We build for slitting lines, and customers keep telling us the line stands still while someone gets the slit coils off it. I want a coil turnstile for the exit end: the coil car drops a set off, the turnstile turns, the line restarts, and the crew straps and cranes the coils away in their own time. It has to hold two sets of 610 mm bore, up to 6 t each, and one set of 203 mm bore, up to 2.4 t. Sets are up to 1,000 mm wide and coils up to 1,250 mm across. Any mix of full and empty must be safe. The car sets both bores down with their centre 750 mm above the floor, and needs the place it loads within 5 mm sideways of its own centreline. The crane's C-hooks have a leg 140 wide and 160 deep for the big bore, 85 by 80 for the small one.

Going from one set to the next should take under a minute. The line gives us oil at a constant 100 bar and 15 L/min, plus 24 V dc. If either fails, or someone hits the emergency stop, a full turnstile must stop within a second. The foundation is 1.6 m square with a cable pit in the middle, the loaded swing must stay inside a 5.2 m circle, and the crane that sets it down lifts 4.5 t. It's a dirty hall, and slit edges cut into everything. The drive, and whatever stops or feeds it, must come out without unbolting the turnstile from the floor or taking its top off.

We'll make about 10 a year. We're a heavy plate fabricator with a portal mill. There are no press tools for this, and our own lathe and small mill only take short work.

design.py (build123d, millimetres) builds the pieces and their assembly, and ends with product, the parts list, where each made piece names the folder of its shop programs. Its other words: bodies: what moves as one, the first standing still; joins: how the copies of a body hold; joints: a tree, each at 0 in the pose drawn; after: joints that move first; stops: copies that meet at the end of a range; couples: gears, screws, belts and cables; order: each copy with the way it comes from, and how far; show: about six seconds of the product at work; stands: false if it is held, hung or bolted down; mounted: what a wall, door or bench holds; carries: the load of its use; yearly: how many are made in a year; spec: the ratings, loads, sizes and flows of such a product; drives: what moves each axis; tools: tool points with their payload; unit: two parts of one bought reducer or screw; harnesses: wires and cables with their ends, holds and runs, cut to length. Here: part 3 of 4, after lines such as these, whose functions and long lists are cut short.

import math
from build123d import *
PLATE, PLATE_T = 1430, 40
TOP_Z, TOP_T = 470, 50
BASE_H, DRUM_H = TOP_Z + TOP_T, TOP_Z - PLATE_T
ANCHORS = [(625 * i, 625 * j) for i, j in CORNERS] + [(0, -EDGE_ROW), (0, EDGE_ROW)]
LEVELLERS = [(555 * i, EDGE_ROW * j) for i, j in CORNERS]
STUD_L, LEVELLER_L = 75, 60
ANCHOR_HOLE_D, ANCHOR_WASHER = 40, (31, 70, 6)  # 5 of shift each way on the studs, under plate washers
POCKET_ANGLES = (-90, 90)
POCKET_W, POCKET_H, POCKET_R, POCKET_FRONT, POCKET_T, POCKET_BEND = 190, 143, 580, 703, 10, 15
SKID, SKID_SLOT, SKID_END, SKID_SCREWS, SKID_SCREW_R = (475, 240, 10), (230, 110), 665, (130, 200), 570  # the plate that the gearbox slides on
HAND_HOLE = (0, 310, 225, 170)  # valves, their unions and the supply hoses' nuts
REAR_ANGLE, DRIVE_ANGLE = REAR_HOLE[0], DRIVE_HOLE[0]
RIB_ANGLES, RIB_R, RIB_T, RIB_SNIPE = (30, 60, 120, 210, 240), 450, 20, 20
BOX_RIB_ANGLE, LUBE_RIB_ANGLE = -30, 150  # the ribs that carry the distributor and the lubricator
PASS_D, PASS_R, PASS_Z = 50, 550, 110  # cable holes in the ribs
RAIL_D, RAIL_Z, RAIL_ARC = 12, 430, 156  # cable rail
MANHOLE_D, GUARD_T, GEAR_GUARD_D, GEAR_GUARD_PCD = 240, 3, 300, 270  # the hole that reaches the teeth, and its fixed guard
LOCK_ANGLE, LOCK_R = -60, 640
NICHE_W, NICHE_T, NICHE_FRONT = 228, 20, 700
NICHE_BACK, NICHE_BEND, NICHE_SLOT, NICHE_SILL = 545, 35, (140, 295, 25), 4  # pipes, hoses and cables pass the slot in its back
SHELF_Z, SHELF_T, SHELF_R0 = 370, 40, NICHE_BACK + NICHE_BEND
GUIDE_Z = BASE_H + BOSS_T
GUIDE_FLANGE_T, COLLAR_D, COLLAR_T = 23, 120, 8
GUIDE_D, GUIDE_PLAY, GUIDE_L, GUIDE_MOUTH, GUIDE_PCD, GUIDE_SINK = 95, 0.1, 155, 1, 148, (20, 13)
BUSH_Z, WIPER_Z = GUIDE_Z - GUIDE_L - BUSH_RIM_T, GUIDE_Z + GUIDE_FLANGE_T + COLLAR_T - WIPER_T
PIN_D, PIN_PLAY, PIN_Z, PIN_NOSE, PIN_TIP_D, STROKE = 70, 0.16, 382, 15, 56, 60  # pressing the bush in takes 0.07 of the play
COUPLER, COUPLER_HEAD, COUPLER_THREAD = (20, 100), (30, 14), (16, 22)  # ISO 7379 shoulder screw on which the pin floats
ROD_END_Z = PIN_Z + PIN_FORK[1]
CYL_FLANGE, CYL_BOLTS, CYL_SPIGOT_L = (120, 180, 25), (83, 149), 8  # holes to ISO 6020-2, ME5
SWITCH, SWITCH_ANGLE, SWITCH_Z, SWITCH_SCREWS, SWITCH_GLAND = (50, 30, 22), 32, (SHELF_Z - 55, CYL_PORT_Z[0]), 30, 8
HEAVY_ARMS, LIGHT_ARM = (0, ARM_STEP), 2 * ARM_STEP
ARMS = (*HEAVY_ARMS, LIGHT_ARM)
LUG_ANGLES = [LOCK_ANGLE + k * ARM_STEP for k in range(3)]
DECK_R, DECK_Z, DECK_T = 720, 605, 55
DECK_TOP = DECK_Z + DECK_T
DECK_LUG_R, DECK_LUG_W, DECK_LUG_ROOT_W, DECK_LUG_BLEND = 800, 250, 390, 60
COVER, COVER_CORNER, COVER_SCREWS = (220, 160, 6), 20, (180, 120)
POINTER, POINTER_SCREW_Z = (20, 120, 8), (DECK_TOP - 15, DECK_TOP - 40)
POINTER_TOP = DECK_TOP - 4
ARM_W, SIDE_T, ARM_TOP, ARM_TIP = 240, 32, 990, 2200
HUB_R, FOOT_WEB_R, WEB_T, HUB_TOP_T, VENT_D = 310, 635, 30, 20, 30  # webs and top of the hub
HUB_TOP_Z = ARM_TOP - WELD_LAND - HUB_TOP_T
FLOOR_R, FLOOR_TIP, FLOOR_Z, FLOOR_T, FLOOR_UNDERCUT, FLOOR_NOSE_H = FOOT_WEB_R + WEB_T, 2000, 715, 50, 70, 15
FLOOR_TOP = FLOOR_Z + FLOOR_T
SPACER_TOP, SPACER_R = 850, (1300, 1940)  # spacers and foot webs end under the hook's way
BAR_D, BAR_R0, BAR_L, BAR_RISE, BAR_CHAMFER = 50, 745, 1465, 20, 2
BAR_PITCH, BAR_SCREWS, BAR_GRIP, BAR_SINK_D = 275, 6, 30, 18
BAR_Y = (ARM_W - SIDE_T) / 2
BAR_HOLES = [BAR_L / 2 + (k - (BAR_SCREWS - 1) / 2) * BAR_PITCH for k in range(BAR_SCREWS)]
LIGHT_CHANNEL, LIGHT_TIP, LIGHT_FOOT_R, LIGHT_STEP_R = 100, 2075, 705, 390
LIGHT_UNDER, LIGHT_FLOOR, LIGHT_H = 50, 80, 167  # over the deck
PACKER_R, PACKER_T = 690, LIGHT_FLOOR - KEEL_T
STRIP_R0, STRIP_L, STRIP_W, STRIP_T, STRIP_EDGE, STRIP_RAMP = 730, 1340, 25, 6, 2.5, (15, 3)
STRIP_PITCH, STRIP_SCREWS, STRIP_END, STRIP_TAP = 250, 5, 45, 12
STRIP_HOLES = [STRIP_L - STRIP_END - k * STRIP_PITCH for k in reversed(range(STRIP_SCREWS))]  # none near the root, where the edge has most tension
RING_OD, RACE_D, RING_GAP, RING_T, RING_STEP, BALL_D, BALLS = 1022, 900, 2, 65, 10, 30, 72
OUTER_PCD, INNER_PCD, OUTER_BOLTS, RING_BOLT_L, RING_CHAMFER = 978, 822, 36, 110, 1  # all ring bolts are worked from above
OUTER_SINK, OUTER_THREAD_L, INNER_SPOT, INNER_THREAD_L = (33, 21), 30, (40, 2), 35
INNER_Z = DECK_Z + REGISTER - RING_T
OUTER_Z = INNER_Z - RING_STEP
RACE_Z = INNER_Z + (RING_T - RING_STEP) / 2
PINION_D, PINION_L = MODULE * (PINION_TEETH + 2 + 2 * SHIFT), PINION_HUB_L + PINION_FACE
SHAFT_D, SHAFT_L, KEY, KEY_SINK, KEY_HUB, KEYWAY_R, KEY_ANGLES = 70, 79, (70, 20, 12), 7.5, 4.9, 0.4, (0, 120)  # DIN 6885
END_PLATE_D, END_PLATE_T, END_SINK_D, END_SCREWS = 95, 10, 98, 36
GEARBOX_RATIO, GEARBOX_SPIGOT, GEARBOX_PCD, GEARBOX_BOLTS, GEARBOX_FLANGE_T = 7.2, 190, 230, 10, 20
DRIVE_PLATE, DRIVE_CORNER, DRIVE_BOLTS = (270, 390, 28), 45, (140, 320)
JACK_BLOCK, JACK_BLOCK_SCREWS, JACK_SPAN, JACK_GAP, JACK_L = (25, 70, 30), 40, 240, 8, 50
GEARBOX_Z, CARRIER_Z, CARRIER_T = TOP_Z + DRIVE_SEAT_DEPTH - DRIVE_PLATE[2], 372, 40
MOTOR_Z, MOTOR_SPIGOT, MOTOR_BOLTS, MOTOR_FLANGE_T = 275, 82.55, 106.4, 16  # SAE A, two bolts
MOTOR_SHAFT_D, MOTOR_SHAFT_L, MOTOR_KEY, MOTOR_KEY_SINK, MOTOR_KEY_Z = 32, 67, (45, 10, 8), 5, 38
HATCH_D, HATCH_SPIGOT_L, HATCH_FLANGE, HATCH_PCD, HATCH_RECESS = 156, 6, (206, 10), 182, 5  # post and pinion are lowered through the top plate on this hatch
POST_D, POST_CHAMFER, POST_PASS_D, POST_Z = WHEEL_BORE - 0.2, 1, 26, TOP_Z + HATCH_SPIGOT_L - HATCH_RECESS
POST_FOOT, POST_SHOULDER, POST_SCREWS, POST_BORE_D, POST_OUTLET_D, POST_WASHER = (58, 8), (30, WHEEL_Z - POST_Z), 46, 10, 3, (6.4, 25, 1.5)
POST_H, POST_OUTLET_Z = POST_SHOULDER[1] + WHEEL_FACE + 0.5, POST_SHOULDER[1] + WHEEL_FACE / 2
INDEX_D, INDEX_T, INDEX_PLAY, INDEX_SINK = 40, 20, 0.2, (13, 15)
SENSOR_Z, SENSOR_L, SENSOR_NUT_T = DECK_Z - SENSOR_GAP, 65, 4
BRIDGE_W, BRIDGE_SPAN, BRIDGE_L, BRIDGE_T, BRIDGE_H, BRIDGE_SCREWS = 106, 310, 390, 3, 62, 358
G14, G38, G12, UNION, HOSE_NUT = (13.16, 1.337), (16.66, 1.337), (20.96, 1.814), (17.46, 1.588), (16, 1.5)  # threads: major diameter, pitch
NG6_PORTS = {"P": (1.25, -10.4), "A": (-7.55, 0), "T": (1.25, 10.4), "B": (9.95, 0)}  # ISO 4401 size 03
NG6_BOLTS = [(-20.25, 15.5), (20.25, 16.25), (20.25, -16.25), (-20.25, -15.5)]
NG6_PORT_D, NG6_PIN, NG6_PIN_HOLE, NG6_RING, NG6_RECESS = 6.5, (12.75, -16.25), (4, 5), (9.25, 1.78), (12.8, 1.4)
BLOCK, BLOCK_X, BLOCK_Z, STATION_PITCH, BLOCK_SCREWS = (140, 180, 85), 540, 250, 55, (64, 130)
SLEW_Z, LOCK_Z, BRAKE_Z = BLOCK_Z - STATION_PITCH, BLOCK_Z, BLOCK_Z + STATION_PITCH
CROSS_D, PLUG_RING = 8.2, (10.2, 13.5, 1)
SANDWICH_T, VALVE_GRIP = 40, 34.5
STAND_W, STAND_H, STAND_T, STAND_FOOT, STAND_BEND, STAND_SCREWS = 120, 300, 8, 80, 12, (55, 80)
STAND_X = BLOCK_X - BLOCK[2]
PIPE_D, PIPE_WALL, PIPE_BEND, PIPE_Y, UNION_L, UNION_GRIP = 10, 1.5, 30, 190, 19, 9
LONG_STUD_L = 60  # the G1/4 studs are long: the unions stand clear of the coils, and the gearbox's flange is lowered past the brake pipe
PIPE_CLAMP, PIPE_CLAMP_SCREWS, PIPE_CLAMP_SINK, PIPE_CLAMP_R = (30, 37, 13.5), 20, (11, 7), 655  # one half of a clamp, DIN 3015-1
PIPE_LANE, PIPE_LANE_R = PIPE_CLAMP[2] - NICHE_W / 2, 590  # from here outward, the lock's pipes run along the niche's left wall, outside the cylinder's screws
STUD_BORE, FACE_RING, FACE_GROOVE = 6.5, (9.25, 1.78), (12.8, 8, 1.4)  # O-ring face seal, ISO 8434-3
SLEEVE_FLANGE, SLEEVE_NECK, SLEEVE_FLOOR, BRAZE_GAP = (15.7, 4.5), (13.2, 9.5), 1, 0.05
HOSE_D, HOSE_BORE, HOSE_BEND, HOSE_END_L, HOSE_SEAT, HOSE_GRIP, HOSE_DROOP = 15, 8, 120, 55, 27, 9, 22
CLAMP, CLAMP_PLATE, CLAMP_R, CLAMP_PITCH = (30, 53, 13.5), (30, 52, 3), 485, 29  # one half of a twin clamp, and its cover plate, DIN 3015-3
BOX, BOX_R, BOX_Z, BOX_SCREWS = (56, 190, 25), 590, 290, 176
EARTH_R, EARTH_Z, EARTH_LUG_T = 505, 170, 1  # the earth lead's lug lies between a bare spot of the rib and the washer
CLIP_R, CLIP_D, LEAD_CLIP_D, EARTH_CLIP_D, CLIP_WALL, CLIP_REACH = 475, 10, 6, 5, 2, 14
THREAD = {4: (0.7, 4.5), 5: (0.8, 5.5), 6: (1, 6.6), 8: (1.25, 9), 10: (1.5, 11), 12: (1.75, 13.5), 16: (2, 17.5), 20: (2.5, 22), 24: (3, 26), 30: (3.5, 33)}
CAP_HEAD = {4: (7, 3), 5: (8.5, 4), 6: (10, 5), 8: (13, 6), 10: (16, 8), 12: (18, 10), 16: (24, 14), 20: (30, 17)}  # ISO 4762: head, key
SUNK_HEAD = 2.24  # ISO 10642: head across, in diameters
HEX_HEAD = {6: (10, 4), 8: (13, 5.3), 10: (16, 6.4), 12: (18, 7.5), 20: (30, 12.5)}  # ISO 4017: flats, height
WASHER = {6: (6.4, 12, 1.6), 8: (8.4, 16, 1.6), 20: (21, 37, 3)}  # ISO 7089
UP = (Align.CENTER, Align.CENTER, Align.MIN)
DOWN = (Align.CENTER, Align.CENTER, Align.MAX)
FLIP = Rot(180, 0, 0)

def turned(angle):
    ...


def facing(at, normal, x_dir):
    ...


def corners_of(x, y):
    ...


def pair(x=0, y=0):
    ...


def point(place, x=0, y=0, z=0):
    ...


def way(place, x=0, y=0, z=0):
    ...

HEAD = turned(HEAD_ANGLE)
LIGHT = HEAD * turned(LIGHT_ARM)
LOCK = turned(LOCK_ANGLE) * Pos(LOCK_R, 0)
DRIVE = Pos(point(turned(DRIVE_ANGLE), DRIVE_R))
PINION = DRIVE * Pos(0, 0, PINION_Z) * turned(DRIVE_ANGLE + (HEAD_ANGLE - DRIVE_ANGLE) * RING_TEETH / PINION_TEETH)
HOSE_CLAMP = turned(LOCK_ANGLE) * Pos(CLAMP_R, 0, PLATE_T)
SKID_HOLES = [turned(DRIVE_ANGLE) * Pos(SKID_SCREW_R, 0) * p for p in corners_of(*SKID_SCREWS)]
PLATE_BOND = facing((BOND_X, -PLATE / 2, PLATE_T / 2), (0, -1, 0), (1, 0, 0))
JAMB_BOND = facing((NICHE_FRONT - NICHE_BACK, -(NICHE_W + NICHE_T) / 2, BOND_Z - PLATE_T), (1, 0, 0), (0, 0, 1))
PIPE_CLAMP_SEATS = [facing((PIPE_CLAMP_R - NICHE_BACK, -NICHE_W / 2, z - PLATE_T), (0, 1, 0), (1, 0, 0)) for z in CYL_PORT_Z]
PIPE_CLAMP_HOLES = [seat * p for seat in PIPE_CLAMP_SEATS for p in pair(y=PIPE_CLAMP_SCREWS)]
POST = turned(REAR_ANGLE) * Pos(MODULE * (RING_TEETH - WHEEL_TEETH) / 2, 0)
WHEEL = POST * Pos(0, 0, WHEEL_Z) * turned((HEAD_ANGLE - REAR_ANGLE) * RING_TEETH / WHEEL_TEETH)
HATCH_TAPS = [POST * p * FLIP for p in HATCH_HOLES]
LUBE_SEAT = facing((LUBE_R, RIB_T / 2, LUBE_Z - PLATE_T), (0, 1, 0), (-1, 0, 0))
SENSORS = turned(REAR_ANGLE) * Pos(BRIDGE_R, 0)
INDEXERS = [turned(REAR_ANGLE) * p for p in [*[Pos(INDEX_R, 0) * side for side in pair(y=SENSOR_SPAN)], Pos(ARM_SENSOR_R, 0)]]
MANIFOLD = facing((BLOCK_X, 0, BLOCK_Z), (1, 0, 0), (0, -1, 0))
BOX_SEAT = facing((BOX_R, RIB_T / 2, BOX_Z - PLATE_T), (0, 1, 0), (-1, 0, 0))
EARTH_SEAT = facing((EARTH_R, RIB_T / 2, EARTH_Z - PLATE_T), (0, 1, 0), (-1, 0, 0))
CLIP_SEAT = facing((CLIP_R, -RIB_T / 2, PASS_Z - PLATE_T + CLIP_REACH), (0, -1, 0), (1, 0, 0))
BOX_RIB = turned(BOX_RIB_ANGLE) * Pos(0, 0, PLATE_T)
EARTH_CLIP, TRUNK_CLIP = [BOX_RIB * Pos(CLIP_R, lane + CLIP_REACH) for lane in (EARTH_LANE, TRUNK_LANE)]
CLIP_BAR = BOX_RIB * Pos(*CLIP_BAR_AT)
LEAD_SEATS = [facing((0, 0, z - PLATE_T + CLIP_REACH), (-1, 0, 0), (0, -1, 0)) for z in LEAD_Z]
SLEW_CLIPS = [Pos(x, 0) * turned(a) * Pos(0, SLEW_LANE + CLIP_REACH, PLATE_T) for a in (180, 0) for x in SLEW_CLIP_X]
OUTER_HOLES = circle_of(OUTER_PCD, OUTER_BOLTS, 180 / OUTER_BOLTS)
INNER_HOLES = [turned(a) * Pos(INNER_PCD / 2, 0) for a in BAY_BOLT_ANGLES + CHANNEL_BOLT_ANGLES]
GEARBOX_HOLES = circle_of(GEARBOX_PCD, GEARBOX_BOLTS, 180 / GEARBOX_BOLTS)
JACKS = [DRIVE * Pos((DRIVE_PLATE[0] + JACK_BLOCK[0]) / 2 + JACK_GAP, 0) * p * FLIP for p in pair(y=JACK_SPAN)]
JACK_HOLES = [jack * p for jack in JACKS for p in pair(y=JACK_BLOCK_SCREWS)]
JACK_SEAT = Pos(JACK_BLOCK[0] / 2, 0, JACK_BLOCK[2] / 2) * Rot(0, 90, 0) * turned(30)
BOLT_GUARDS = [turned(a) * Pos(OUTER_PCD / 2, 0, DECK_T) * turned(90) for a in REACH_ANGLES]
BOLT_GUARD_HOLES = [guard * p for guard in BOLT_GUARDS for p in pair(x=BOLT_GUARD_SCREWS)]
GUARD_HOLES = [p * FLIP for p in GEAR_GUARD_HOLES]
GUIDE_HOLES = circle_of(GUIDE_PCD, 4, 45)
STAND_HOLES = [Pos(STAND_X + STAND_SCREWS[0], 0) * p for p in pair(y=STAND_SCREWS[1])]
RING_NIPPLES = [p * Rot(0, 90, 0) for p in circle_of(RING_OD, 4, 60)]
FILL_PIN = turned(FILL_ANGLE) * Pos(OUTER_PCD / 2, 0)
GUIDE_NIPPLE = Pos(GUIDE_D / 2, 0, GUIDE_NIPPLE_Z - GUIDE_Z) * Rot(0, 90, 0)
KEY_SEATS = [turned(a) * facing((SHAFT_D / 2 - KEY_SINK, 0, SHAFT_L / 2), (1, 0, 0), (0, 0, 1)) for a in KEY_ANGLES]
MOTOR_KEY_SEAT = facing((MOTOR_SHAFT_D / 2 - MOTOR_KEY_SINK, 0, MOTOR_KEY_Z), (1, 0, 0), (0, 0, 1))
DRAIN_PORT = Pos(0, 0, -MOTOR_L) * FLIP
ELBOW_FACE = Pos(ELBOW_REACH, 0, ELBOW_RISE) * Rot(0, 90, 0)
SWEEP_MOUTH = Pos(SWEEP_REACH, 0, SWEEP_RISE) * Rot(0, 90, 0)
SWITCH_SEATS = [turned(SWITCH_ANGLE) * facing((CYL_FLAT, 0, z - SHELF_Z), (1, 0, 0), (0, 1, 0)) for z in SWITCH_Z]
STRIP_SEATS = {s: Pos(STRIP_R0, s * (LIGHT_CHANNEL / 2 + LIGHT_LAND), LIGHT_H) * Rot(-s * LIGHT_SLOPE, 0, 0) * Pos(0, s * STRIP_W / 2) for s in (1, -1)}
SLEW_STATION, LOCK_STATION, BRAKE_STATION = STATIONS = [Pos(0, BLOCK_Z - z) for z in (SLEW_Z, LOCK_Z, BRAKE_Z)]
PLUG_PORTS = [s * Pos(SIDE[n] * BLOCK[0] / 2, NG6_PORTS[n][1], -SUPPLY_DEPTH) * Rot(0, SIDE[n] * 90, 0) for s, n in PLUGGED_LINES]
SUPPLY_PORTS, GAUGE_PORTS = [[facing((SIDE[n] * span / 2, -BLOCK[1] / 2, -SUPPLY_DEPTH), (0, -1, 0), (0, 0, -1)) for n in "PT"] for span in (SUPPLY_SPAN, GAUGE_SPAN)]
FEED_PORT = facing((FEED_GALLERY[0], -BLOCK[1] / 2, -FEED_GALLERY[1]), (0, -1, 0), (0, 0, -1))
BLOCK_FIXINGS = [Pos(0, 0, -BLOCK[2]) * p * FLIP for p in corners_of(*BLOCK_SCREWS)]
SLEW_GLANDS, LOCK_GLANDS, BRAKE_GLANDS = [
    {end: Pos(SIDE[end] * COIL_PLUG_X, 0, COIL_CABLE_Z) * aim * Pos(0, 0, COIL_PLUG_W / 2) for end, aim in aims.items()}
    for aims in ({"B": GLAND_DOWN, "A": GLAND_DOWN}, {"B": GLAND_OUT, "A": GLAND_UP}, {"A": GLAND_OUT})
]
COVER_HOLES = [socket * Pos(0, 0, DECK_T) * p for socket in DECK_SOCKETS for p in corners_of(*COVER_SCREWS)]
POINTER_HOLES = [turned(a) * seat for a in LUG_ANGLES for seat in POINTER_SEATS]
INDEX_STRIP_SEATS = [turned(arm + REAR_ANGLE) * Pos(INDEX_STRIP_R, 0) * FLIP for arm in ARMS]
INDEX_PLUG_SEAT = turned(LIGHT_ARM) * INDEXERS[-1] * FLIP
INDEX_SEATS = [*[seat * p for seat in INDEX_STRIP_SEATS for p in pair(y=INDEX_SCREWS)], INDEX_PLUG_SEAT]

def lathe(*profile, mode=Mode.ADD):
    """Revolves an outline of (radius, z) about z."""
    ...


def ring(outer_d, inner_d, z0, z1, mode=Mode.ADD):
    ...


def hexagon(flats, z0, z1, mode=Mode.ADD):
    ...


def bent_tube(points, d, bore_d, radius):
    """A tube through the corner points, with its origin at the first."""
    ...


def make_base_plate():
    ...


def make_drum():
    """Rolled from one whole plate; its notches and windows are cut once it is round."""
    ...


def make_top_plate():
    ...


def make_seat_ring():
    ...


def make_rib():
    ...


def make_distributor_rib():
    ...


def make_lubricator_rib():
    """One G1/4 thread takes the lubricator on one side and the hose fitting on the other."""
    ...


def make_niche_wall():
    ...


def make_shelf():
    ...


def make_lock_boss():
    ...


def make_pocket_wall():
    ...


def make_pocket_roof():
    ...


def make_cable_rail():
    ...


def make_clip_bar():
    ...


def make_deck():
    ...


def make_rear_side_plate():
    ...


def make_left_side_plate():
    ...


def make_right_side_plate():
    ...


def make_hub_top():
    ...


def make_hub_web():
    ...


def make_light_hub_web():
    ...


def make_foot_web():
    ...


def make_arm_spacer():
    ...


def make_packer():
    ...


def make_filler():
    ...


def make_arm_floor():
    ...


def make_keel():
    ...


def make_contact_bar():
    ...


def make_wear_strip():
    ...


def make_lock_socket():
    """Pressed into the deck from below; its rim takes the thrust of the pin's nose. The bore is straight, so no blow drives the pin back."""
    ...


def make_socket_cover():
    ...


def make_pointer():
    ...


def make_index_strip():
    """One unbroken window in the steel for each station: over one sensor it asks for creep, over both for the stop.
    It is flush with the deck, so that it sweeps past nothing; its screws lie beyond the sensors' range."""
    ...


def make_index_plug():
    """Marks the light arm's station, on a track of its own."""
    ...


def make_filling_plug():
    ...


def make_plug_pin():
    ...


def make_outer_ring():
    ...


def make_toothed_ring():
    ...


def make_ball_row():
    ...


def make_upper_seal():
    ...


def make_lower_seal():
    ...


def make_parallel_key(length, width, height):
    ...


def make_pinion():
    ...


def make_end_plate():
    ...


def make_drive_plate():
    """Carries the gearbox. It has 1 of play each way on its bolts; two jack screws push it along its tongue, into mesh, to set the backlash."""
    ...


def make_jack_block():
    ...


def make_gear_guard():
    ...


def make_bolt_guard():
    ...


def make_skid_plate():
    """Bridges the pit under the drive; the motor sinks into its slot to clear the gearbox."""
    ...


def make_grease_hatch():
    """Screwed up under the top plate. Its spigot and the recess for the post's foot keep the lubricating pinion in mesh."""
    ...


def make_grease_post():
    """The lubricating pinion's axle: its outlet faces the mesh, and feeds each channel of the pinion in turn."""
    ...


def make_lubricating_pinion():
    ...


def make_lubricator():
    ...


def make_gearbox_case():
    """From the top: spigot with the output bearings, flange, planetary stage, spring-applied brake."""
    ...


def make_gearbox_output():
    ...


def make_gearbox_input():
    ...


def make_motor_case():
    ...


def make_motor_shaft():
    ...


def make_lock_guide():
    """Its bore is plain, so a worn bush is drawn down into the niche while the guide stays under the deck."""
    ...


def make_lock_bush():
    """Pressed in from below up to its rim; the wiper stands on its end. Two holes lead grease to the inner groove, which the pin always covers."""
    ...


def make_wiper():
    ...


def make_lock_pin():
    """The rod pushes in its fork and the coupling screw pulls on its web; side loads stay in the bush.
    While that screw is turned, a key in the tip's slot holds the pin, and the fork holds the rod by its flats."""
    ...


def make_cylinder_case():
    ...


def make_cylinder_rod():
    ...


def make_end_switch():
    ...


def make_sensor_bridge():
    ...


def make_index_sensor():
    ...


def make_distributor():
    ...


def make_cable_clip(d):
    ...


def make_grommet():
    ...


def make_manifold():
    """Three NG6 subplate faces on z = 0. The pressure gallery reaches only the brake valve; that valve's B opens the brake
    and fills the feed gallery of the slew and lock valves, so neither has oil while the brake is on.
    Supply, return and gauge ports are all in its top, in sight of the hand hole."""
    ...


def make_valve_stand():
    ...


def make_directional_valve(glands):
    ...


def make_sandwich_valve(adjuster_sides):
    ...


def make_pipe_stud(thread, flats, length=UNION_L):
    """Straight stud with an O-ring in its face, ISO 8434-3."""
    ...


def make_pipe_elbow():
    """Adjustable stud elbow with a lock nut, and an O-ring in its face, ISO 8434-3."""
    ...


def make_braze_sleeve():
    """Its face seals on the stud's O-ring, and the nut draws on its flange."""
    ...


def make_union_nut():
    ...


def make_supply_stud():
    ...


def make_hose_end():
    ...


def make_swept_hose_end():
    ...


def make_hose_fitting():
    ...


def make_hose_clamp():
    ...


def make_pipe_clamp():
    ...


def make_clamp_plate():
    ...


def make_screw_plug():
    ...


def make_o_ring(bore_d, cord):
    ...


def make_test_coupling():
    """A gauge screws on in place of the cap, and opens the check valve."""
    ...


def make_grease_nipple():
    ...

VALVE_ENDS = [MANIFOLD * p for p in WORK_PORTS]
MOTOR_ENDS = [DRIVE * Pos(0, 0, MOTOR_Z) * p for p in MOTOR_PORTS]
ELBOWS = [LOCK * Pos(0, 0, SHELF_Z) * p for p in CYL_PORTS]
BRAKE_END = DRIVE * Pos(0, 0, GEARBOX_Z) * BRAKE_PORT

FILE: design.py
SERVED_FACES = [*[p * Pos(0, 0, UNION_L) for p in MOTOR_ENDS], *[p * ELBOW_FACE for p in ELBOWS], BRAKE_END * Pos(0, 0, LONG_STUD_L)]
PIPE_FACES = [(port * Pos(0, 0, LONG_STUD_L), face) for port, face in zip(VALVE_ENDS, SERVED_FACES)]


def pipe_route(line, *via, run_in=100):
    start, end = PIPE_FACES[line]
    out = point(VALVE_ENDS[line], z=PIPE_Y - BLOCK[0] / 2)
    return [point(start, z=SLEEVE_FLOOR), out, *via, point(end, z=run_in), point(end, z=SLEEVE_FLOOR)]


def niche_route(line, turn_x):
    """Behind the valve stand, through the niche's slot, along its left wall and round to the front of the cylinder."""
    start, end = PIPE_FACES[line]
    face = LOCK.inverse() * end
    turn = Vector(turn_x, math.copysign(PIPE_Y, start.position.Y), LOCK_Z)
    lane = point(LOCK, PIPE_LANE_R - LOCK_R, PIPE_LANE, end.position.Z)
    return pipe_route(line, turn, lane, run_in=(PIPE_LANE - face.position.Y) / way(face, z=1).Y)


MOTOR_ROUTES = [pipe_route(line) for line in (0, 1)]
LOCK_ROUTE = niche_route(2, 400)
UNLOCK_ROUTE = niche_route(3, 335)
BRAKE_ROUTE = pipe_route(4)
HOSE_STARTS = [MANIFOLD * p * Pos(0, 0, UNION_L - HOSE_GRIP) for p in SUPPLY_PORTS]


def hose_route(start, lane_x, side, edge_x):
    """From the manifold's top down behind its stand, through the clamp, out of the niche and over the base plate's front edge."""
    first = point(start * SWEEP_MOUTH, z=HOSE_SEAT - HOSE_END_L)
    inside, sill = (point(HOSE_CLAMP, x, side * CLAMP_PITCH / 2, CLAMP[2]) for x in (-80, NICHE_FRONT - CLAMP_R))
    edge = Vector(edge_x, -PLATE / 2 - 15, PLATE_T + HOSE_D / 2)
    droop = math.radians(HOSE_DROOP)
    tail = (edge - sill).normalized() * math.cos(droop) - Vector(0, 0, math.sin(droop))
    return [first, *[Vector(lane_x, first.Y, z) for z in (first.Z, inside.Z)], inside, sill, edge, edge + tail * 50]


HOSE_ROUTES = [hose_route(HOSE_STARTS[0], 250, -1, 323), hose_route(HOSE_STARTS[1], 285, 1, 380)]
HOSE_TAILS = [Plane(origin=r[-1], z_dir=r[-2] - r[-1]).location * Pos(0, 0, -HOSE_SEAT) for r in HOSE_ROUTES]


def oil_pipe(route):
    return bent_tube(route, PIPE_D, PIPE_D - 2 * PIPE_WALL, PIPE_BEND)


def make_motor_pipe():
    return oil_pipe(MOTOR_ROUTES[0])


def make_lock_pipe():
    return oil_pipe(LOCK_ROUTE)


def make_unlock_pipe():
    return oil_pipe(UNLOCK_ROUTE)


def make_brake_pipe():
    return oil_pipe(BRAKE_ROUTE)


def make_oil_hose(route):
    return bent_tube(route, HOSE_D, HOSE_BORE, HOSE_BEND)


# ---- Fasteners
def make_cap_screw(d, length):
    head, key = CAP_HEAD[d]
    with BuildPart() as screw:
        Cylinder(d / 2, length, align=DOWN)
        Cylinder(head / 2, d, align=UP)
        hexagon(key, 0.45 * d, d, Mode.SUBTRACT)
    return screw.part


def make_sunk_screw(d, length):
    with BuildPart() as screw:
        lathe((0, -length), (d / 2, -length), (d / 2, -0.62 * d), (SUNK_HEAD * d / 2, 0), (0, 0))
        hexagon(round(0.62 * d), -0.44 * d, 0, Mode.SUBTRACT)
    return screw.part


def make_shoulder_screw():
    (d, length), (head, height), (thread_d, thread_l) = COUPLER, COUPLER_HEAD, COUPLER_THREAD
    with BuildPart() as screw:
        Cylinder(thread_d / 2, thread_l, align=DOWN)
        Cylinder(d / 2, length, align=UP)
        with Locations((0, 0, length)):
            Cylinder(head / 2, height, align=UP)
            hexagon(10, height - 9, height, Mode.SUBTRACT)
    return screw.part


def make_hex_bolt(d, length):
    flats, height = HEX_HEAD[d]
    with BuildPart() as bolt:
        Cylinder(d / 2, length, align=DOWN)
        hexagon(flats, 0, height)
    return bolt.part


def make_threaded_pin(d, length, key=0):
    with BuildPart() as pin:
        Cylinder(d / 2, length, align=DOWN)
        chamfer(pin.edges().filter_by(GeomType.CIRCLE), 0.6)
        if key:
            hexagon(key, -0.6 * d, 0, Mode.SUBTRACT)
    return pin.part


def make_hex_nut(d, flats, height):
    with BuildPart() as nut:
        hexagon(flats, 0, height)
        bevel = flats / 20
        lathe((d / 2, 0), (flats / 2, 0), (0.6 * flats, bevel), (0.6 * flats, height - bevel), (flats / 2, height), (d / 2, height), mode=Mode.INTERSECT)
    return nut.part


def make_washer(hole, outside, thickness):
    with BuildPart() as disc:
        ring(outside, hole, 0, thickness)
    return disc.part


def make_anchor_washer():
    return make_washer(*ANCHOR_WASHER)


def copies(piece, places):
    return [place * piece for place in places]


def up(z):
    return Pos(0, 0, z)


HEAVY = [HEAD * turned(a) for a in HEAVY_ARMS]
LUGS = [HEAD * turned(a) for a in LUG_ANGLES]
BARS = [arm * Pos(BAR_R0, s * BAR_Y, ARM_TOP) for arm in HEAVY for s in (-1, 1)]
STRIPS = [LIGHT * up(DECK_TOP) * seat for seat in STRIP_SEATS.values()]
INDEX_SINKS = [HEAD * up(DECK_Z) * seat * up(-INDEX_SINK[1]) for seat in INDEX_SEATS]
NICHE = turned(LOCK_ANGLE) * Pos(NICHE_BACK, 0, PLATE_T)
POCKETS = [turned(a) * Pos(POCKET_R, 0, PLATE_T) for a in POCKET_ANGLES]
SWITCHES = [LOCK * up(SHELF_Z) * seat for seat in SWITCH_SEATS]
BRIDGE_SEATS = [SENSORS * up(BASE_H + BRIDGE_T) * p for p in pair(y=BRIDGE_SCREWS)]
DISTRIBUTOR, EARTH, CLIP = BOX_RIB * BOX_SEAT, BOX_RIB * EARTH_SEAT, BOX_RIB * CLIP_SEAT
LEAD_CLIPS = [CLIP_BAR * seat for seat in LEAD_SEATS]
DRAIN = DRIVE * up(MOTOR_Z) * DRAIN_PORT
LUBRICATOR = turned(LUBE_RIB_ANGLE) * up(PLATE_T) * LUBE_SEAT
GREASE_ENDS = [POST * up(POST_Z) * FLIP, LUBRICATOR * up(-RIB_T) * FLIP]
BONDS = [PLATE_BOND, NICHE * JAMB_BOND]
UNIONS = [face for faces in PIPE_FACES for face in faces]
SLEW_VALVE, LOCK_VALVE, BRAKE_VALVE = MANIFOLD * SLEW_STATION * up(SANDWICH_T), MANIFOLD * LOCK_STATION * up(SANDWICH_T), MANIFOLD * BRAKE_STATION
VALVE_FACES = [MANIFOLD * SLEW_STATION, MANIFOLD * LOCK_STATION, SLEW_VALVE, LOCK_VALVE, BRAKE_VALVE]
DRIVE_BOLT_SEATS = [DRIVE * p * up(GEARBOX_Z) * FLIP for p in corners_of(*DRIVE_BOLTS)]
JACK_SEATS = [up(TOP_Z) * jack * JACK_SEAT for jack in JACKS]
INNER_SEATS = [HEAD * p * up(DECK_TOP - INNER_SPOT[1]) for p in INNER_HOLES]
OUTER_SEATS = [p * up(OUTER_Z + RING_T - OUTER_SINK[1]) for p in OUTER_HOLES]

if __name__ == "__main__":
    assembly = Compound(children=[
        Location() * make_base_plate(),  # Base plate-1
        up(PLATE_T) * make_drum(),  # Drum-1
        up(TOP_Z) * make_top_plate(),  # Top plate-1
        up(BASE_H) * make_seat_ring(),  # Seat ring-1
        *copies(make_rib(), [turned(a) * up(PLATE_T) for a in RIB_ANGLES]),  # Rib
        BOX_RIB * make_distributor_rib(),  # Distributor rib-1
        turned(LUBE_RIB_ANGLE) * up(PLATE_T) * make_lubricator_rib(),  # Lubricator rib-1
        NICHE * make_niche_wall(),  # Niche wall-1
        LOCK * up(SHELF_Z) * make_shelf(),  # Shelf-1
        LOCK * up(BASE_H) * make_lock_boss(),  # Lock boss-1
        *copies(make_pocket_wall(), POCKETS),  # Pocket wall
        *copies(make_pocket_roof(), [p * up(POCKET_H) for p in POCKETS]),  # Pocket roof
        turned(BOX_RIB_ANGLE - 3) * up(RAIL_Z) * make_cable_rail(),  # Cable rail-1
        CLIP_BAR * make_clip_bar(),  # Clip bar-1
        *copies(make_threaded_pin(30, STUD_L), [Pos(x, y, STUD_L) for x, y in ANCHORS]),  # Anchor stud
        *copies(make_anchor_washer(), [Pos(x, y, PLATE_T) for x, y in ANCHORS]),  # Anchor washer
        *copies(make_hex_nut(30, 46, 25.6), [Pos(x, y, PLATE_T + ANCHOR_WASHER[2]) for x, y in ANCHORS]),  # Anchor nut
        *copies(make_threaded_pin(20, LEVELLER_L, key=10), [Pos(x, y, LEVELLER_L) for x, y in LEVELLERS]),  # Levelling screw
        *copies(make_hex_nut(20, 30, 10), [Pos(x, y, PLATE_T) for x, y in LEVELLERS]),  # Levelling nut
        *copies(make_hex_bolt(10, 16), BONDS),  # Bonding screw

        HEAD * up(DECK_Z) * make_deck(),  # Deck-1
        HEAVY[0] * up(DECK_TOP) * make_rear_side_plate(),  # Rear side plate-1
        HEAVY[1] * up(DECK_TOP) * make_left_side_plate(),  # Left side plate-1
        HEAVY[0] * up(DECK_TOP) * make_right_side_plate(),  # Right side plate-1
        HEAD * up(HUB_TOP_Z) * make_hub_top(),  # Hub top-1
        *copies(make_hub_web(), [arm * Pos(HUB_R - WEB_T, 0, DECK_TOP) for arm in HEAVY]),  # Hub web
        LIGHT * Pos(HUB_R - WEB_T, 0, DECK_TOP) * make_light_hub_web(),  # Light hub web-1
        *copies(make_foot_web(), [arm * Pos(FOOT_WEB_R, 0, DECK_TOP) for arm in HEAVY]),  # Foot web
        *copies(make_arm_floor(), [arm * Pos(FLOOR_R, 0, FLOOR_Z) for arm in HEAVY]),  # Arm floor
        *copies(make_arm_spacer(), [arm * Pos(r, 0, FLOOR_TOP) for arm in HEAVY for r in SPACER_R]),  # Arm spacer
        LIGHT * Pos(HUB_R, 0, DECK_TOP) * make_packer(),  # Packer-1
        LIGHT * Pos(HUB_R, 0, DECK_TOP + PACKER_T) * make_keel(),  # Keel-1
        LIGHT * Pos(HUB_R, 0, DECK_TOP + LIGHT_FLOOR) * make_filler(),  # Filler-1
        *copies(make_contact_bar(), BARS),  # Contact bar
        *copies(make_cap_screw(10, 50), [bar * Pos(x, 0, BAR_GRIP) for bar in BARS for x in BAR_HOLES]),  # Bar screw
        *copies(make_wear_strip(), STRIPS),  # Wear strip
        *copies(make_sunk_screw(6, 16), [strip * Pos(x, 0, STRIP_T) for strip in STRIPS for x in STRIP_HOLES]),  # Strip screw
        *copies(make_lock_socket(), [lug * Pos(LOCK_R, 0, DECK_Z) for lug in LUGS]),  # Lock socket
        *copies(make_socket_cover(), [lug * Pos(LOCK_R, 0, DECK_TOP) for lug in LUGS]),  # Socket cover
        *copies(make_sunk_screw(6, 16), [HEAD * up(DECK_Z + COVER[2]) * p for p in COVER_HOLES]),  # Cover screw

        *copies(make_pointer(), [lug * facing((DECK_LUG_R, 0, POINTER_TOP), (1, 0, 0), (0, 1, 0)) for lug in LUGS]),  # Pointer
        *copies(make_hex_bolt(6, 20), [HEAD * up(DECK_Z) * p * up(POINTER[2]) for p in POINTER_HOLES]),  # Pointer screw
        *copies(make_index_strip(), [HEAD * up(DECK_Z) * seat for seat in INDEX_STRIP_SEATS]),  # Index strip
        HEAD * up(DECK_Z) * INDEX_PLUG_SEAT * make_index_plug(),  # Index plug-1
        *copies(make_washer(*WASHER[6]), INDEX_SINKS),  # Index washer
        *copies(make_cap_screw(6, 16), [sink * up(WASHER[6][2]) for sink in INDEX_SINKS]),  # Index screw

        up(OUTER_Z) * make_outer_ring(),  # Outer ring-1
        up(OUTER_Z) * make_filling_plug(),  # Filling plug-1
        up(OUTER_Z) * FILL_PIN * make_plug_pin(),  # Plug pin-1
        HEAD * up(INNER_Z) * make_toothed_ring(),  # Toothed ring-1
        up(RACE_Z) * make_ball_row(),  # Ball row-1
        up(OUTER_Z + RING_T) * make_upper_seal(),  # Upper seal-1
        up(INNER_Z) * make_lower_seal(),  # Lower seal-1
        *copies(make_washer(*WASHER[20]), INNER_SEATS),  # Ring washer
        *copies(make_cap_screw(20, RING_BOLT_L), [seat * up(WASHER[20][2]) for seat in INNER_SEATS] + OUTER_SEATS),  # Ring bolt
        *copies(make_grease_nipple(), [*[up(RACE_Z) * p for p in RING_NIPPLES], LOCK * up(GUIDE_Z) * GUIDE_NIPPLE]),  # Grease nipple
        POST * up(TOP_Z) * make_grease_hatch(),  # Grease hatch-1
        *copies(make_hex_bolt(8, 25), [up(TOP_Z - HATCH_FLANGE[1]) * p for p in HATCH_TAPS]),  # Hatch screw
        POST * up(POST_Z) * make_grease_post(),  # Grease post-1
        *copies(make_hex_bolt(6, 20), [POST * up(POST_Z + POST_FOOT[1]) * p for p in pair(y=POST_SCREWS)]),  # Post screw
        WHEEL * make_lubricating_pinion(),  # Lubricating pinion-1
        POST * up(POST_Z + POST_H) * make_washer(*POST_WASHER),  # Axle washer-1
        POST * up(POST_Z + POST_H + POST_WASHER[2]) * make_hex_bolt(6, 12),  # Axle screw-1
        LUBRICATOR * make_lubricator(),  # Lubricator-1
        *copies(make_hose_fitting(), GREASE_ENDS),  # Grease fitting
        up(TOP_Z - GUARD_T) * make_gear_guard(),  # Gear guard-1
        *copies(make_bolt_guard(), [HEAD * up(DECK_Z) * guard for guard in BOLT_GUARDS]),  # Bolt guard
        *copies(make_hex_bolt(8, 20), [up(TOP_Z - GUARD_T) * p for p in GUARD_HOLES] + [HEAD * up(DECK_Z + GUARD_T) * p for p in BOLT_GUARD_HOLES]),  # Guard screw

        DRIVE * up(GEARBOX_Z) * make_drive_plate(),  # Drive plate-1
        *copies(make_washer(*WASHER[20]), DRIVE_BOLT_SEATS),  # Drive washer
        *copies(make_hex_bolt(20, 60), [seat * up(WASHER[20][2]) for seat in DRIVE_BOLT_SEATS]),  # Drive bolt
        *copies(make_jack_block(), [up(TOP_Z) * jack for jack in JACKS]),  # Jack block
        *copies(make_cap_screw(10, 50), [up(TOP_Z - JACK_BLOCK[2]) * p for p in JACK_HOLES]),  # Block screw
        *copies(make_threaded_pin(12, JACK_L, key=6), [seat * up(JACK_L - JACK_BLOCK[0] - JACK_GAP) for seat in JACK_SEATS]),  # Jack screw
        *copies(make_hex_nut(12, 18, 6), JACK_SEATS),  # Jack nut
        DRIVE * up(GEARBOX_Z) * make_gearbox_case(),  # Gearbox case-1
        PINION * make_gearbox_output(),  # Gearbox output-1
        DRIVE * up(MOTOR_Z) * make_gearbox_input(),  # Gearbox input-1
        *copies(make_cap_screw(12, 40), [DRIVE * p * up(GEARBOX_Z - GEARBOX_FLANGE_T) * FLIP for p in GEARBOX_HOLES]),  # Gearbox screw
        *copies(make_parallel_key(*KEY), [PINION * seat for seat in KEY_SEATS]),  # Pinion key
        PINION * make_pinion(),  # Pinion-1
        PINION * up(PINION_L - END_PLATE_T) * make_end_plate(),  # End plate-1
        *copies(make_sunk_screw(10, 30), [PINION * up(PINION_L) * p for p in pair(y=END_SCREWS)]),  # End plate screw
        DRIVE * up(MOTOR_Z) * make_motor_case(),  # Motor case-1
        DRIVE * up(MOTOR_Z) * make_motor_shaft(),  # Motor shaft-1
        DRIVE * up(MOTOR_Z) * MOTOR_KEY_SEAT * make_parallel_key(*MOTOR_KEY),  # Motor key-1
        *copies(make_cap_screw(12, 40), [DRIVE * p * up(MOTOR_Z - MOTOR_FLANGE_T) * FLIP for p in pair(y=MOTOR_BOLTS)]),  # Motor screw
        DRAIN * make_hose_fitting(),  # Drain fitting-1
        up(PLATE_T) * make_skid_plate(),  # Skid plate-1
        *copies(make_sunk_screw(8, 25), [up(PLATE_T + SKID[2]) * p for p in SKID_HOLES]),  # Skid screw

        LOCK * up(GUIDE_Z) * make_lock_guide(),  # Lock guide-1
        LOCK * up(BUSH_Z) * make_lock_bush(),  # Lock bush-1
        LOCK * up(WIPER_Z) * make_wiper(),  # Wiper-1
        *copies(make_cap_screw(12, 30), [LOCK * p * up(GUIDE_Z + GUIDE_FLANGE_T - GUIDE_SINK[1]) for p in GUIDE_HOLES]),  # Guide screw
        LOCK * up(PIN_Z) * make_lock_pin(),  # Lock pin-1
        LOCK * up(ROD_END_Z) * make_shoulder_screw(),  # Coupling screw-1
        LOCK * up(SHELF_Z) * make_cylinder_case(),  # Cylinder case-1
        LOCK * up(SHELF_Z) * make_cylinder_rod(),  # Cylinder rod-1
        *copies(make_cap_screw(16, 55), [LOCK * p * up(SHELF_Z - CYL_FLANGE[2]) * FLIP for p in corners_of(*CYL_BOLTS)]),  # Cylinder screw
        *copies(make_end_switch(), SWITCHES),  # End switch
        *copies(make_cap_screw(5, 30), [seat * up(SWITCH[2]) * p for seat in SWITCHES for p in pair(x=SWITCH_SCREWS)]),  # Switch screw

        SENSORS * up(BASE_H) * make_sensor_bridge(),  # Sensor bridge-1
        *copies(make_washer(*WASHER[8]), BRIDGE_SEATS),  # Bridge washer
        *copies(make_hex_bolt(8, 20), [seat * up(WASHER[8][2]) for seat in BRIDGE_SEATS]),  # Bridge screw
        *copies(make_index_sensor(), [p * up(SENSOR_Z) for p in INDEXERS]),  # Index sensor
        *copies(make_hex_nut(18, 24, SENSOR_NUT_T), [p * up(BASE_H + BRIDGE_H + z) for z in (-BRIDGE_T - SENSOR_NUT_T, 0) for p in INDEXERS]),  # Sensor nut
        DISTRIBUTOR * make_distributor(),  # Distributor-1
        *copies(make_cap_screw(5, 30), [DISTRIBUTOR * up(BOX[2] - 5) * p for p in pair(y=BOX_SCREWS)]),  # Distributor screw
        *copies(make_cable_clip(CLIP_D), [CLIP, TRUNK_CLIP]),  # Cable clip
        EARTH_CLIP * make_cable_clip(EARTH_CLIP_D),  # Earth clip-1
        *copies(make_cable_clip(LEAD_CLIP_D), LEAD_CLIPS + SLEW_CLIPS),  # Lead clip
        *copies(make_cap_screw(5, 12), [clip * up(CLIP_WALL) for clip in (CLIP, TRUNK_CLIP, EARTH_CLIP, *LEAD_CLIPS, *SLEW_CLIPS)]),  # Clip screw
        BOX_RIB * Pos(PASS_R, 0, PASS_Z - PLATE_T) * Rot(90, 0, 0) * make_grommet(),  # Grommet-1
        EARTH * up(EARTH_LUG_T) * make_washer(*WASHER[6]),  # Earth washer-1
        EARTH * up(EARTH_LUG_T + WASHER[6][2]) * turned(30) * make_hex_bolt(6, 16),  # Earth screw-1

        Pos(STAND_X, 0, PLATE_T) * make_valve_stand(),  # Valve stand-1
        *copies(make_hex_bolt(12, 25), [up(PLATE_T + STAND_T) * p for p in STAND_HOLES]),  # Stand screw
        MANIFOLD * make_manifold(),  # Manifold-1
        *copies(make_hex_bolt(8, 20), [MANIFOLD * p * up(STAND_T) for p in BLOCK_FIXINGS]),  # Manifold screw
        *copies(make_washer(*PLUG_RING), [MANIFOLD * p for p in PLUG_PORTS]),  # Sealing ring
        *copies(make_screw_plug(), [MANIFOLD * p * up(PLUG_RING[2]) for p in PLUG_PORTS]),  # Screw plug
        *copies(make_test_coupling(), [MANIFOLD * p for p in (*GAUGE_PORTS, FEED_PORT)]),  # Test coupling
        *copies(make_o_ring(*NG6_RING), [face * Pos(x, y, NG6_RECESS[1] / 2) for face in VALVE_FACES for x, y in NG6_PORTS.values()]),  # Valve O-ring
        MANIFOLD * SLEW_STATION * make_sandwich_valve((1, -1)),  # Relief valve-1
        MANIFOLD * LOCK_STATION * make_sandwich_valve((-1,)),  # Reducing valve-1
        SLEW_VALVE * make_directional_valve(SLEW_GLANDS),  # Slew valve-1
        LOCK_VALVE * make_directional_valve(LOCK_GLANDS),  # Lock valve-1
        BRAKE_VALVE * make_directional_valve(BRAKE_GLANDS),  # Switching valve-1
        *copies(make_cap_screw(5, 85), [valve * Pos(x, y, VALVE_GRIP) for valve in (SLEW_VALVE, LOCK_VALVE) for x, y in NG6_BOLTS]),  # Stack screw
        *copies(make_cap_screw(5, 45), [BRAKE_VALVE * Pos(x, y, VALVE_GRIP) for x, y in NG6_BOLTS]),  # Valve screw
        *copies(make_pipe_stud(G14, 19, LONG_STUD_L), [*VALVE_ENDS, BRAKE_END]),  # Small pipe stud
        *copies(make_pipe_stud(G12, 27), MOTOR_ENDS),  # Large pipe stud
        *copies(make_pipe_elbow(), ELBOWS),  # Pipe elbow
        *copies(make_o_ring(*FACE_RING), [union * up(-FACE_GROOVE[2] / 2) for union in UNIONS]),  # Face O-ring
        *copies(make_braze_sleeve(), UNIONS),  # Braze sleeve
        *copies(make_union_nut(), UNIONS),  # Union nut
        *copies(make_motor_pipe(), [Pos(MOTOR_ROUTES[0][0]), Pos(MOTOR_ROUTES[1][0]) * FLIP]),  # Motor pipe
        Pos(LOCK_ROUTE[0]) * make_lock_pipe(),  # Lock pipe-1
        Pos(UNLOCK_ROUTE[0]) * make_unlock_pipe(),  # Unlock pipe-1
        Pos(BRAKE_ROUTE[0]) * make_brake_pipe(),  # Brake pipe-1
        *copies(make_pipe_clamp(), [NICHE * seat * up(PIPE_CLAMP[2]) * side for side in (FLIP, Location()) for seat in PIPE_CLAMP_SEATS]),  # Pipe clamp
        *copies(make_cap_screw(6, 30), [NICHE * p * up(2 * PIPE_CLAMP[2] - PIPE_CLAMP_SINK[1]) for p in PIPE_CLAMP_HOLES]),  # Pipe clamp screw
        *copies(make_supply_stud(), [MANIFOLD * p for p in SUPPLY_PORTS]),  # Supply stud
        Pos(HOSE_ROUTES[0][0]) * make_oil_hose(HOSE_ROUTES[0]),  # Pressure hose-1
        Pos(HOSE_ROUTES[1][0]) * make_oil_hose(HOSE_ROUTES[1]),  # Return hose-1
        *copies(make_swept_hose_end(), HOSE_STARTS),  # Swept hose end
        *copies(make_hose_end(), HOSE_TAILS),  # Hose end
        *copies(make_hose_clamp(), [HOSE_CLAMP * up(CLAMP[2]) * side for side in (FLIP, Location())]),  # Hose clamp
        HOSE_CLAMP * up(2 * CLAMP[2]) * make_clamp_plate(),  # Clamp plate-1
        HOSE_CLAMP * up(2 * CLAMP[2] + CLAMP_PLATE[2]) * make_hex_bolt(8, 40),  # Clamp screw-1
    ])


# ---- Product
PAINT, PRIMER = "#c3c2ab paint", "#40362b paint"
S235, S355, C45, CASE_STEEL = "mild steel S235", "structural steel S355", "steel C45", "case-hardening steel 16MnCr5"
ALLOY_STEEL, FREE_STEEL, DUCTILE_IRON, BRONZE, ACETAL = "alloy steel 42CrMo4", "free-cutting steel 11SMnPb30", "ductile iron", "bronze CuSn12", "acetal (POM)"
SLEWING_RING = "slewing ring 900 race, four-point ball bearing, inside teeth m10 z75, 300 kN m"
GEARBOX = "planetary gearbox for slewing, ratio 7.2, 2500 N m, with spring-applied brake 300 N m"
MOTOR = "hydraulic orbital motor 250 cm3, SAE A flange, shaft 32, 140 bar"
CYLINDER = "hydraulic cylinder 80/36 x 60, front flange, cushioned, ports beside the switches, rod tapped M16 with spanner flats, 160 bar"
HOSE = "hydraulic hose assembly DN8, 2 x M16 x 1.5 (L), straight and swept 90 degrees, 215 bar"
HEAVY_KG, LIGHT_KG, COIL_SET_W = 6804, 2722, 1041
HEAVY_LOAD_R, LIGHT_LOAD_R = ARM_TIP - COIL_SET_W / 2, LIGHT_TIP - COIL_SET_W / 2  # a full set of coils, out at the tip
ABOVE, BELOW = [0, 0, 1], [0, 0, -1]
# Nothing is fitted through the floor: these are the ways out by the drum's windows and the niche
DRIVE_WAY, REAR_WAY, HAND_WAY, NICHE_WAY = [way(turned(angle), x=far) for angle, far in ((DRIVE_ANGLE, 650), (REAR_ANGLE, 1000), (HAND_HOLE[0], 500), (LOCK_ANGLE, 400))]


def made(material, finish, *names, **more):
    return {name: {"folder": name.lower().replace(" ", "_"), "material": material, "finish": finish, **more} for name in names}


def unit(name, finish, grams, threads=(), material="steel", **more):
    return {"bought": name, "material": material, "finish": finish, "grams": grams, "threads": list(threads), **more}


def thread(size, z0, z1, places=(Location(),), male=False):
    d, pitch = size if isinstance(size, tuple) else (size, THREAD[size][0])
    return [{"male": male, "d": d, "pitch": pitch, "from": point(p, z=z0), "to": point(p, z=z1)} for p in places]


def some(name, last, first=1):
    return [f"{name}-{k}" for k in range(first, last + 1)]


def put(names, direction=ABOVE, travel=100):
    return {"put": [names] if isinstance(names, str) else names, "from": direction, "travel": travel}


def bring(names, *moves):
    return {"put": [names] if isinstance(names, str) else names, "path": list(moves)}


RIBS = [*some("Rib", len(RIB_ANGLES)), "Distributor rib-1", "Lubricator rib-1"]
ARM_SIDES = [("Right side plate-1", "Rear side plate-1"), ("Rear side plate-1", "Left side plate-1")]
SIDE_PLATES = ["Rear side plate-1", "Left side plate-1", "Right side plate-1"]
HUB_WEBS = [*some("Hub web", 2), "Light hub web-1"]
CROSS_WEBS = {k: [f"Foot web-{k}", *some("Arm spacer", 2 * k, 2 * k - 1)] for k in (1, 2)}
PIPES = ["Motor pipe-1", "Motor pipe-2", "Lock pipe-1", "Unlock pipe-1", "Brake pipe-1"]
VALVES = ["Relief valve-1", "Reducing valve-1", "Slew valve-1", "Lock valve-1", "Switching valve-1"]
HOSES = ["Pressure hose-1", "Return hose-1"]
INNER_BOLTS = len(INNER_HOLES)
INDEX_PIECES = [[*some("Index strip", len(ARMS)), "Index plug-1"], *[some(name, len(INDEX_SEATS)) for name in ("Index washer", "Index screw")]]
HEAD_FIXINGS = [some("Ring washer", INNER_BOLTS), some("Ring bolt", INNER_BOLTS), some("Bolt guard", 2), some("Guard screw", 8, 5)]
# The arms have no back stop: the coil car's travel ends with the coils 930 from the axis, clear of lug and anchors, which leaves 1145 on the light arm.
# Under these loads the tips of the heavy arms sag 2.1, and that of the light arm 4.
LOADS = [
    (["Contact bar-1", "Contact bar-2"], point(HEAVY[0], HEAVY_LOAD_R, 0, ARM_TOP + BAR_RISE + BAR_D / 2), HEAVY_KG),
    (["Contact bar-3", "Contact bar-4"], point(HEAVY[1], HEAVY_LOAD_R, 0, ARM_TOP + BAR_RISE + BAR_D / 2), HEAVY_KG),
    (["Wear strip-1", "Wear strip-2"], point(LIGHT, LIGHT_LOAD_R, 0, DECK_TOP + LIGHT_H), LIGHT_KG),
]

# MAG fillet welds, throat 10 on the head (warmed to 150 C) and 7 on the base (4 on pockets, rail and clip bar).
# Both weldments are stress relieved before their seats are machined; burnt edges are broken by 2 but drawn sharp
WELDS = [
    *[(piece, "Deck-1") for piece in [*SIDE_PLATES, *HUB_WEBS, *some("Foot web", 2), "Packer-1"]],
    *[(web, side) for k, sides in enumerate(ARM_SIDES, 1) for side in sides for web in (f"Hub web-{k}", f"Arm floor-{k}", *CROSS_WEBS[k])],
    *[(web, f"Arm floor-{k}") for k, webs in CROSS_WEBS.items() for web in webs],
    *[(piece, side) for piece in ("Light hub web-1", "Keel-1", "Filler-1") for side in SIDE_PLATES[1:]],
    ("Keel-1", "Light hub web-1"), ("Filler-1", "Keel-1"),
    *[("Hub top-1", piece) for piece in [*SIDE_PLATES, *HUB_WEBS]],
    ("Shelf-1", "Niche wall-1"), ("Seat ring-1", "Top plate-1"), ("Lock boss-1", "Top plate-1"),
    *[(wall, plate) for wall in ["Drum-1", *RIBS, "Niche wall-1", "Clip bar-1"] for plate in ("Base plate-1", "Top plate-1")],
    *[(plate, "Drum-1") for plate in [*RIBS, "Niche wall-1", *some("Pocket roof", 2)]],
    *[(f"Pocket wall-{k}", other) for k in (1, 2) for other in ("Base plate-1", "Drum-1", f"Pocket roof-{k}")],
    *[("Cable rail-1", rib) for rib in ("Distributor rib-1", *some("Rib", 3))],
]

# Medium thread locker goes on the screws of end plate, pin coupling, gearbox, motor, cylinder, guide, grease hatch and post, index strips and plug, bars and wear strips.
# The bar screws are class 12.9, drawn to 80 N m, and grip with three times the coils' side push.
BASE_STEPS = [
    {"put": ["Base plate-1"]},
    put(some("Pocket wall", 2)), put(some("Pocket roof", 2)), put("Drum-1", travel=200),
    put([*RIBS, "Niche wall-1", "Clip bar-1"], travel=500), put("Shelf-1", travel=200), put("Cable rail-1"),
    put("Top plate-1"), put(["Seat ring-1", "Lock boss-1"]),
]
HEAD_STEPS = [
    {"put": ["Deck-1"]},
    put(SIDE_PLATES, travel=400), put([*HUB_WEBS, *some("Foot web", 2)], travel=400), put(some("Arm floor", 2), travel=400), put(some("Arm spacer", 4), travel=400),
    put("Packer-1", travel=400), put("Keel-1", travel=400), put("Filler-1", travel=400), put("Hub top-1"),
    put(some("Lock socket", 3), BELOW), put(some("Socket cover", 3), travel=400), put(some("Cover screw", 12), travel=400),
    *[put(names, BELOW) for names in INDEX_PIECES],
    *[put(names, way(lug, x=1)) for k, lug in enumerate(LUGS, 1) for names in (f"Pointer-{k}", some("Pointer screw", 2 * k, 2 * k - 1))],
    put(some("Contact bar", 4)), put(some("Bar screw", 4 * BAR_SCREWS)),
    *[put(names, way(strip, z=1)) for k, strip in enumerate(STRIPS) for names in (f"Wear strip-{k + 1}", some("Strip screw", (k + 1) * STRIP_SCREWS, k * STRIP_SCREWS + 1))],
]
# The ring bolts are class 10.9, the inner ones on hardened washers, and are drawn crosswise to 550 N m.
# In service the inner ones lie open on the deck, and the head is inched to bring its reach holes over the outer ones.
RING_STEPS = [
    put(["Outer ring-1", "Filling plug-1", "Plug pin-1", "Toothed ring-1", "Ball row-1", "Upper seal-1", "Lower seal-1"], travel=150),
    put(some("Ring bolt", INNER_BOLTS + OUTER_BOLTS, INNER_BOLTS + 1), travel=200),
    *[put(f"Grease nipple-{k}", way(p, z=1), 350) for k, p in enumerate(RING_NIPPLES, 1)],
]
POST_STEPS = [
    {"put": ["Grease post-1"]},
    put("Grease fitting-1", BELOW), put("Grease hatch-1", BELOW), put(some("Post screw", 2), travel=150),
    put("Lubricating pinion-1"), put("Axle washer-1"), put("Axle screw-1"),
]
# The hatch, with post and lubricating pinion on it, comes in by the rear window with the head in place, and is turned until the teeth enter.
GREASE_STEPS = [
    {"group": "post", "steps": POST_STEPS}, bring("@post", [0, 0, -215], REAR_WAY), bring(some("Hatch screw", 4), [0, 0, -100], REAR_WAY),
    bring("Grease fitting-2", way(LUBRICATOR, z=-30), way(LUBRICATOR, x=130), [0, -125, 0], DRIVE_WAY), bring("Lubricator-1", way(LUBRICATOR, z=30), [0, -130, 0], DRIVE_WAY),
]
GUIDE_STEPS = [{"put": ["Lock guide-1"]}, put("Lock bush-1", BELOW, 200), put("Wiper-1")]
CYLINDER_STEPS = [
    {"put": ["Cylinder case-1", "Cylinder rod-1"]},
    put(some("End switch", 2), way(SWITCHES[0], z=1)), put(some("Switch screw", 4), way(SWITCHES[0], z=1)),
    put(some("Pipe elbow", 2), way(ELBOWS[0], z=1)), put(["Face O-ring-6", "Face O-ring-8"], way(ELBOWS[0], x=1)),
]
SENSOR_STEPS = [
    {"put": ["Sensor bridge-1"]},
    put(some("Index sensor", 3)), put(some("Sensor nut", 6, 4)), put(some("Sensor nut", 3), BELOW),
]
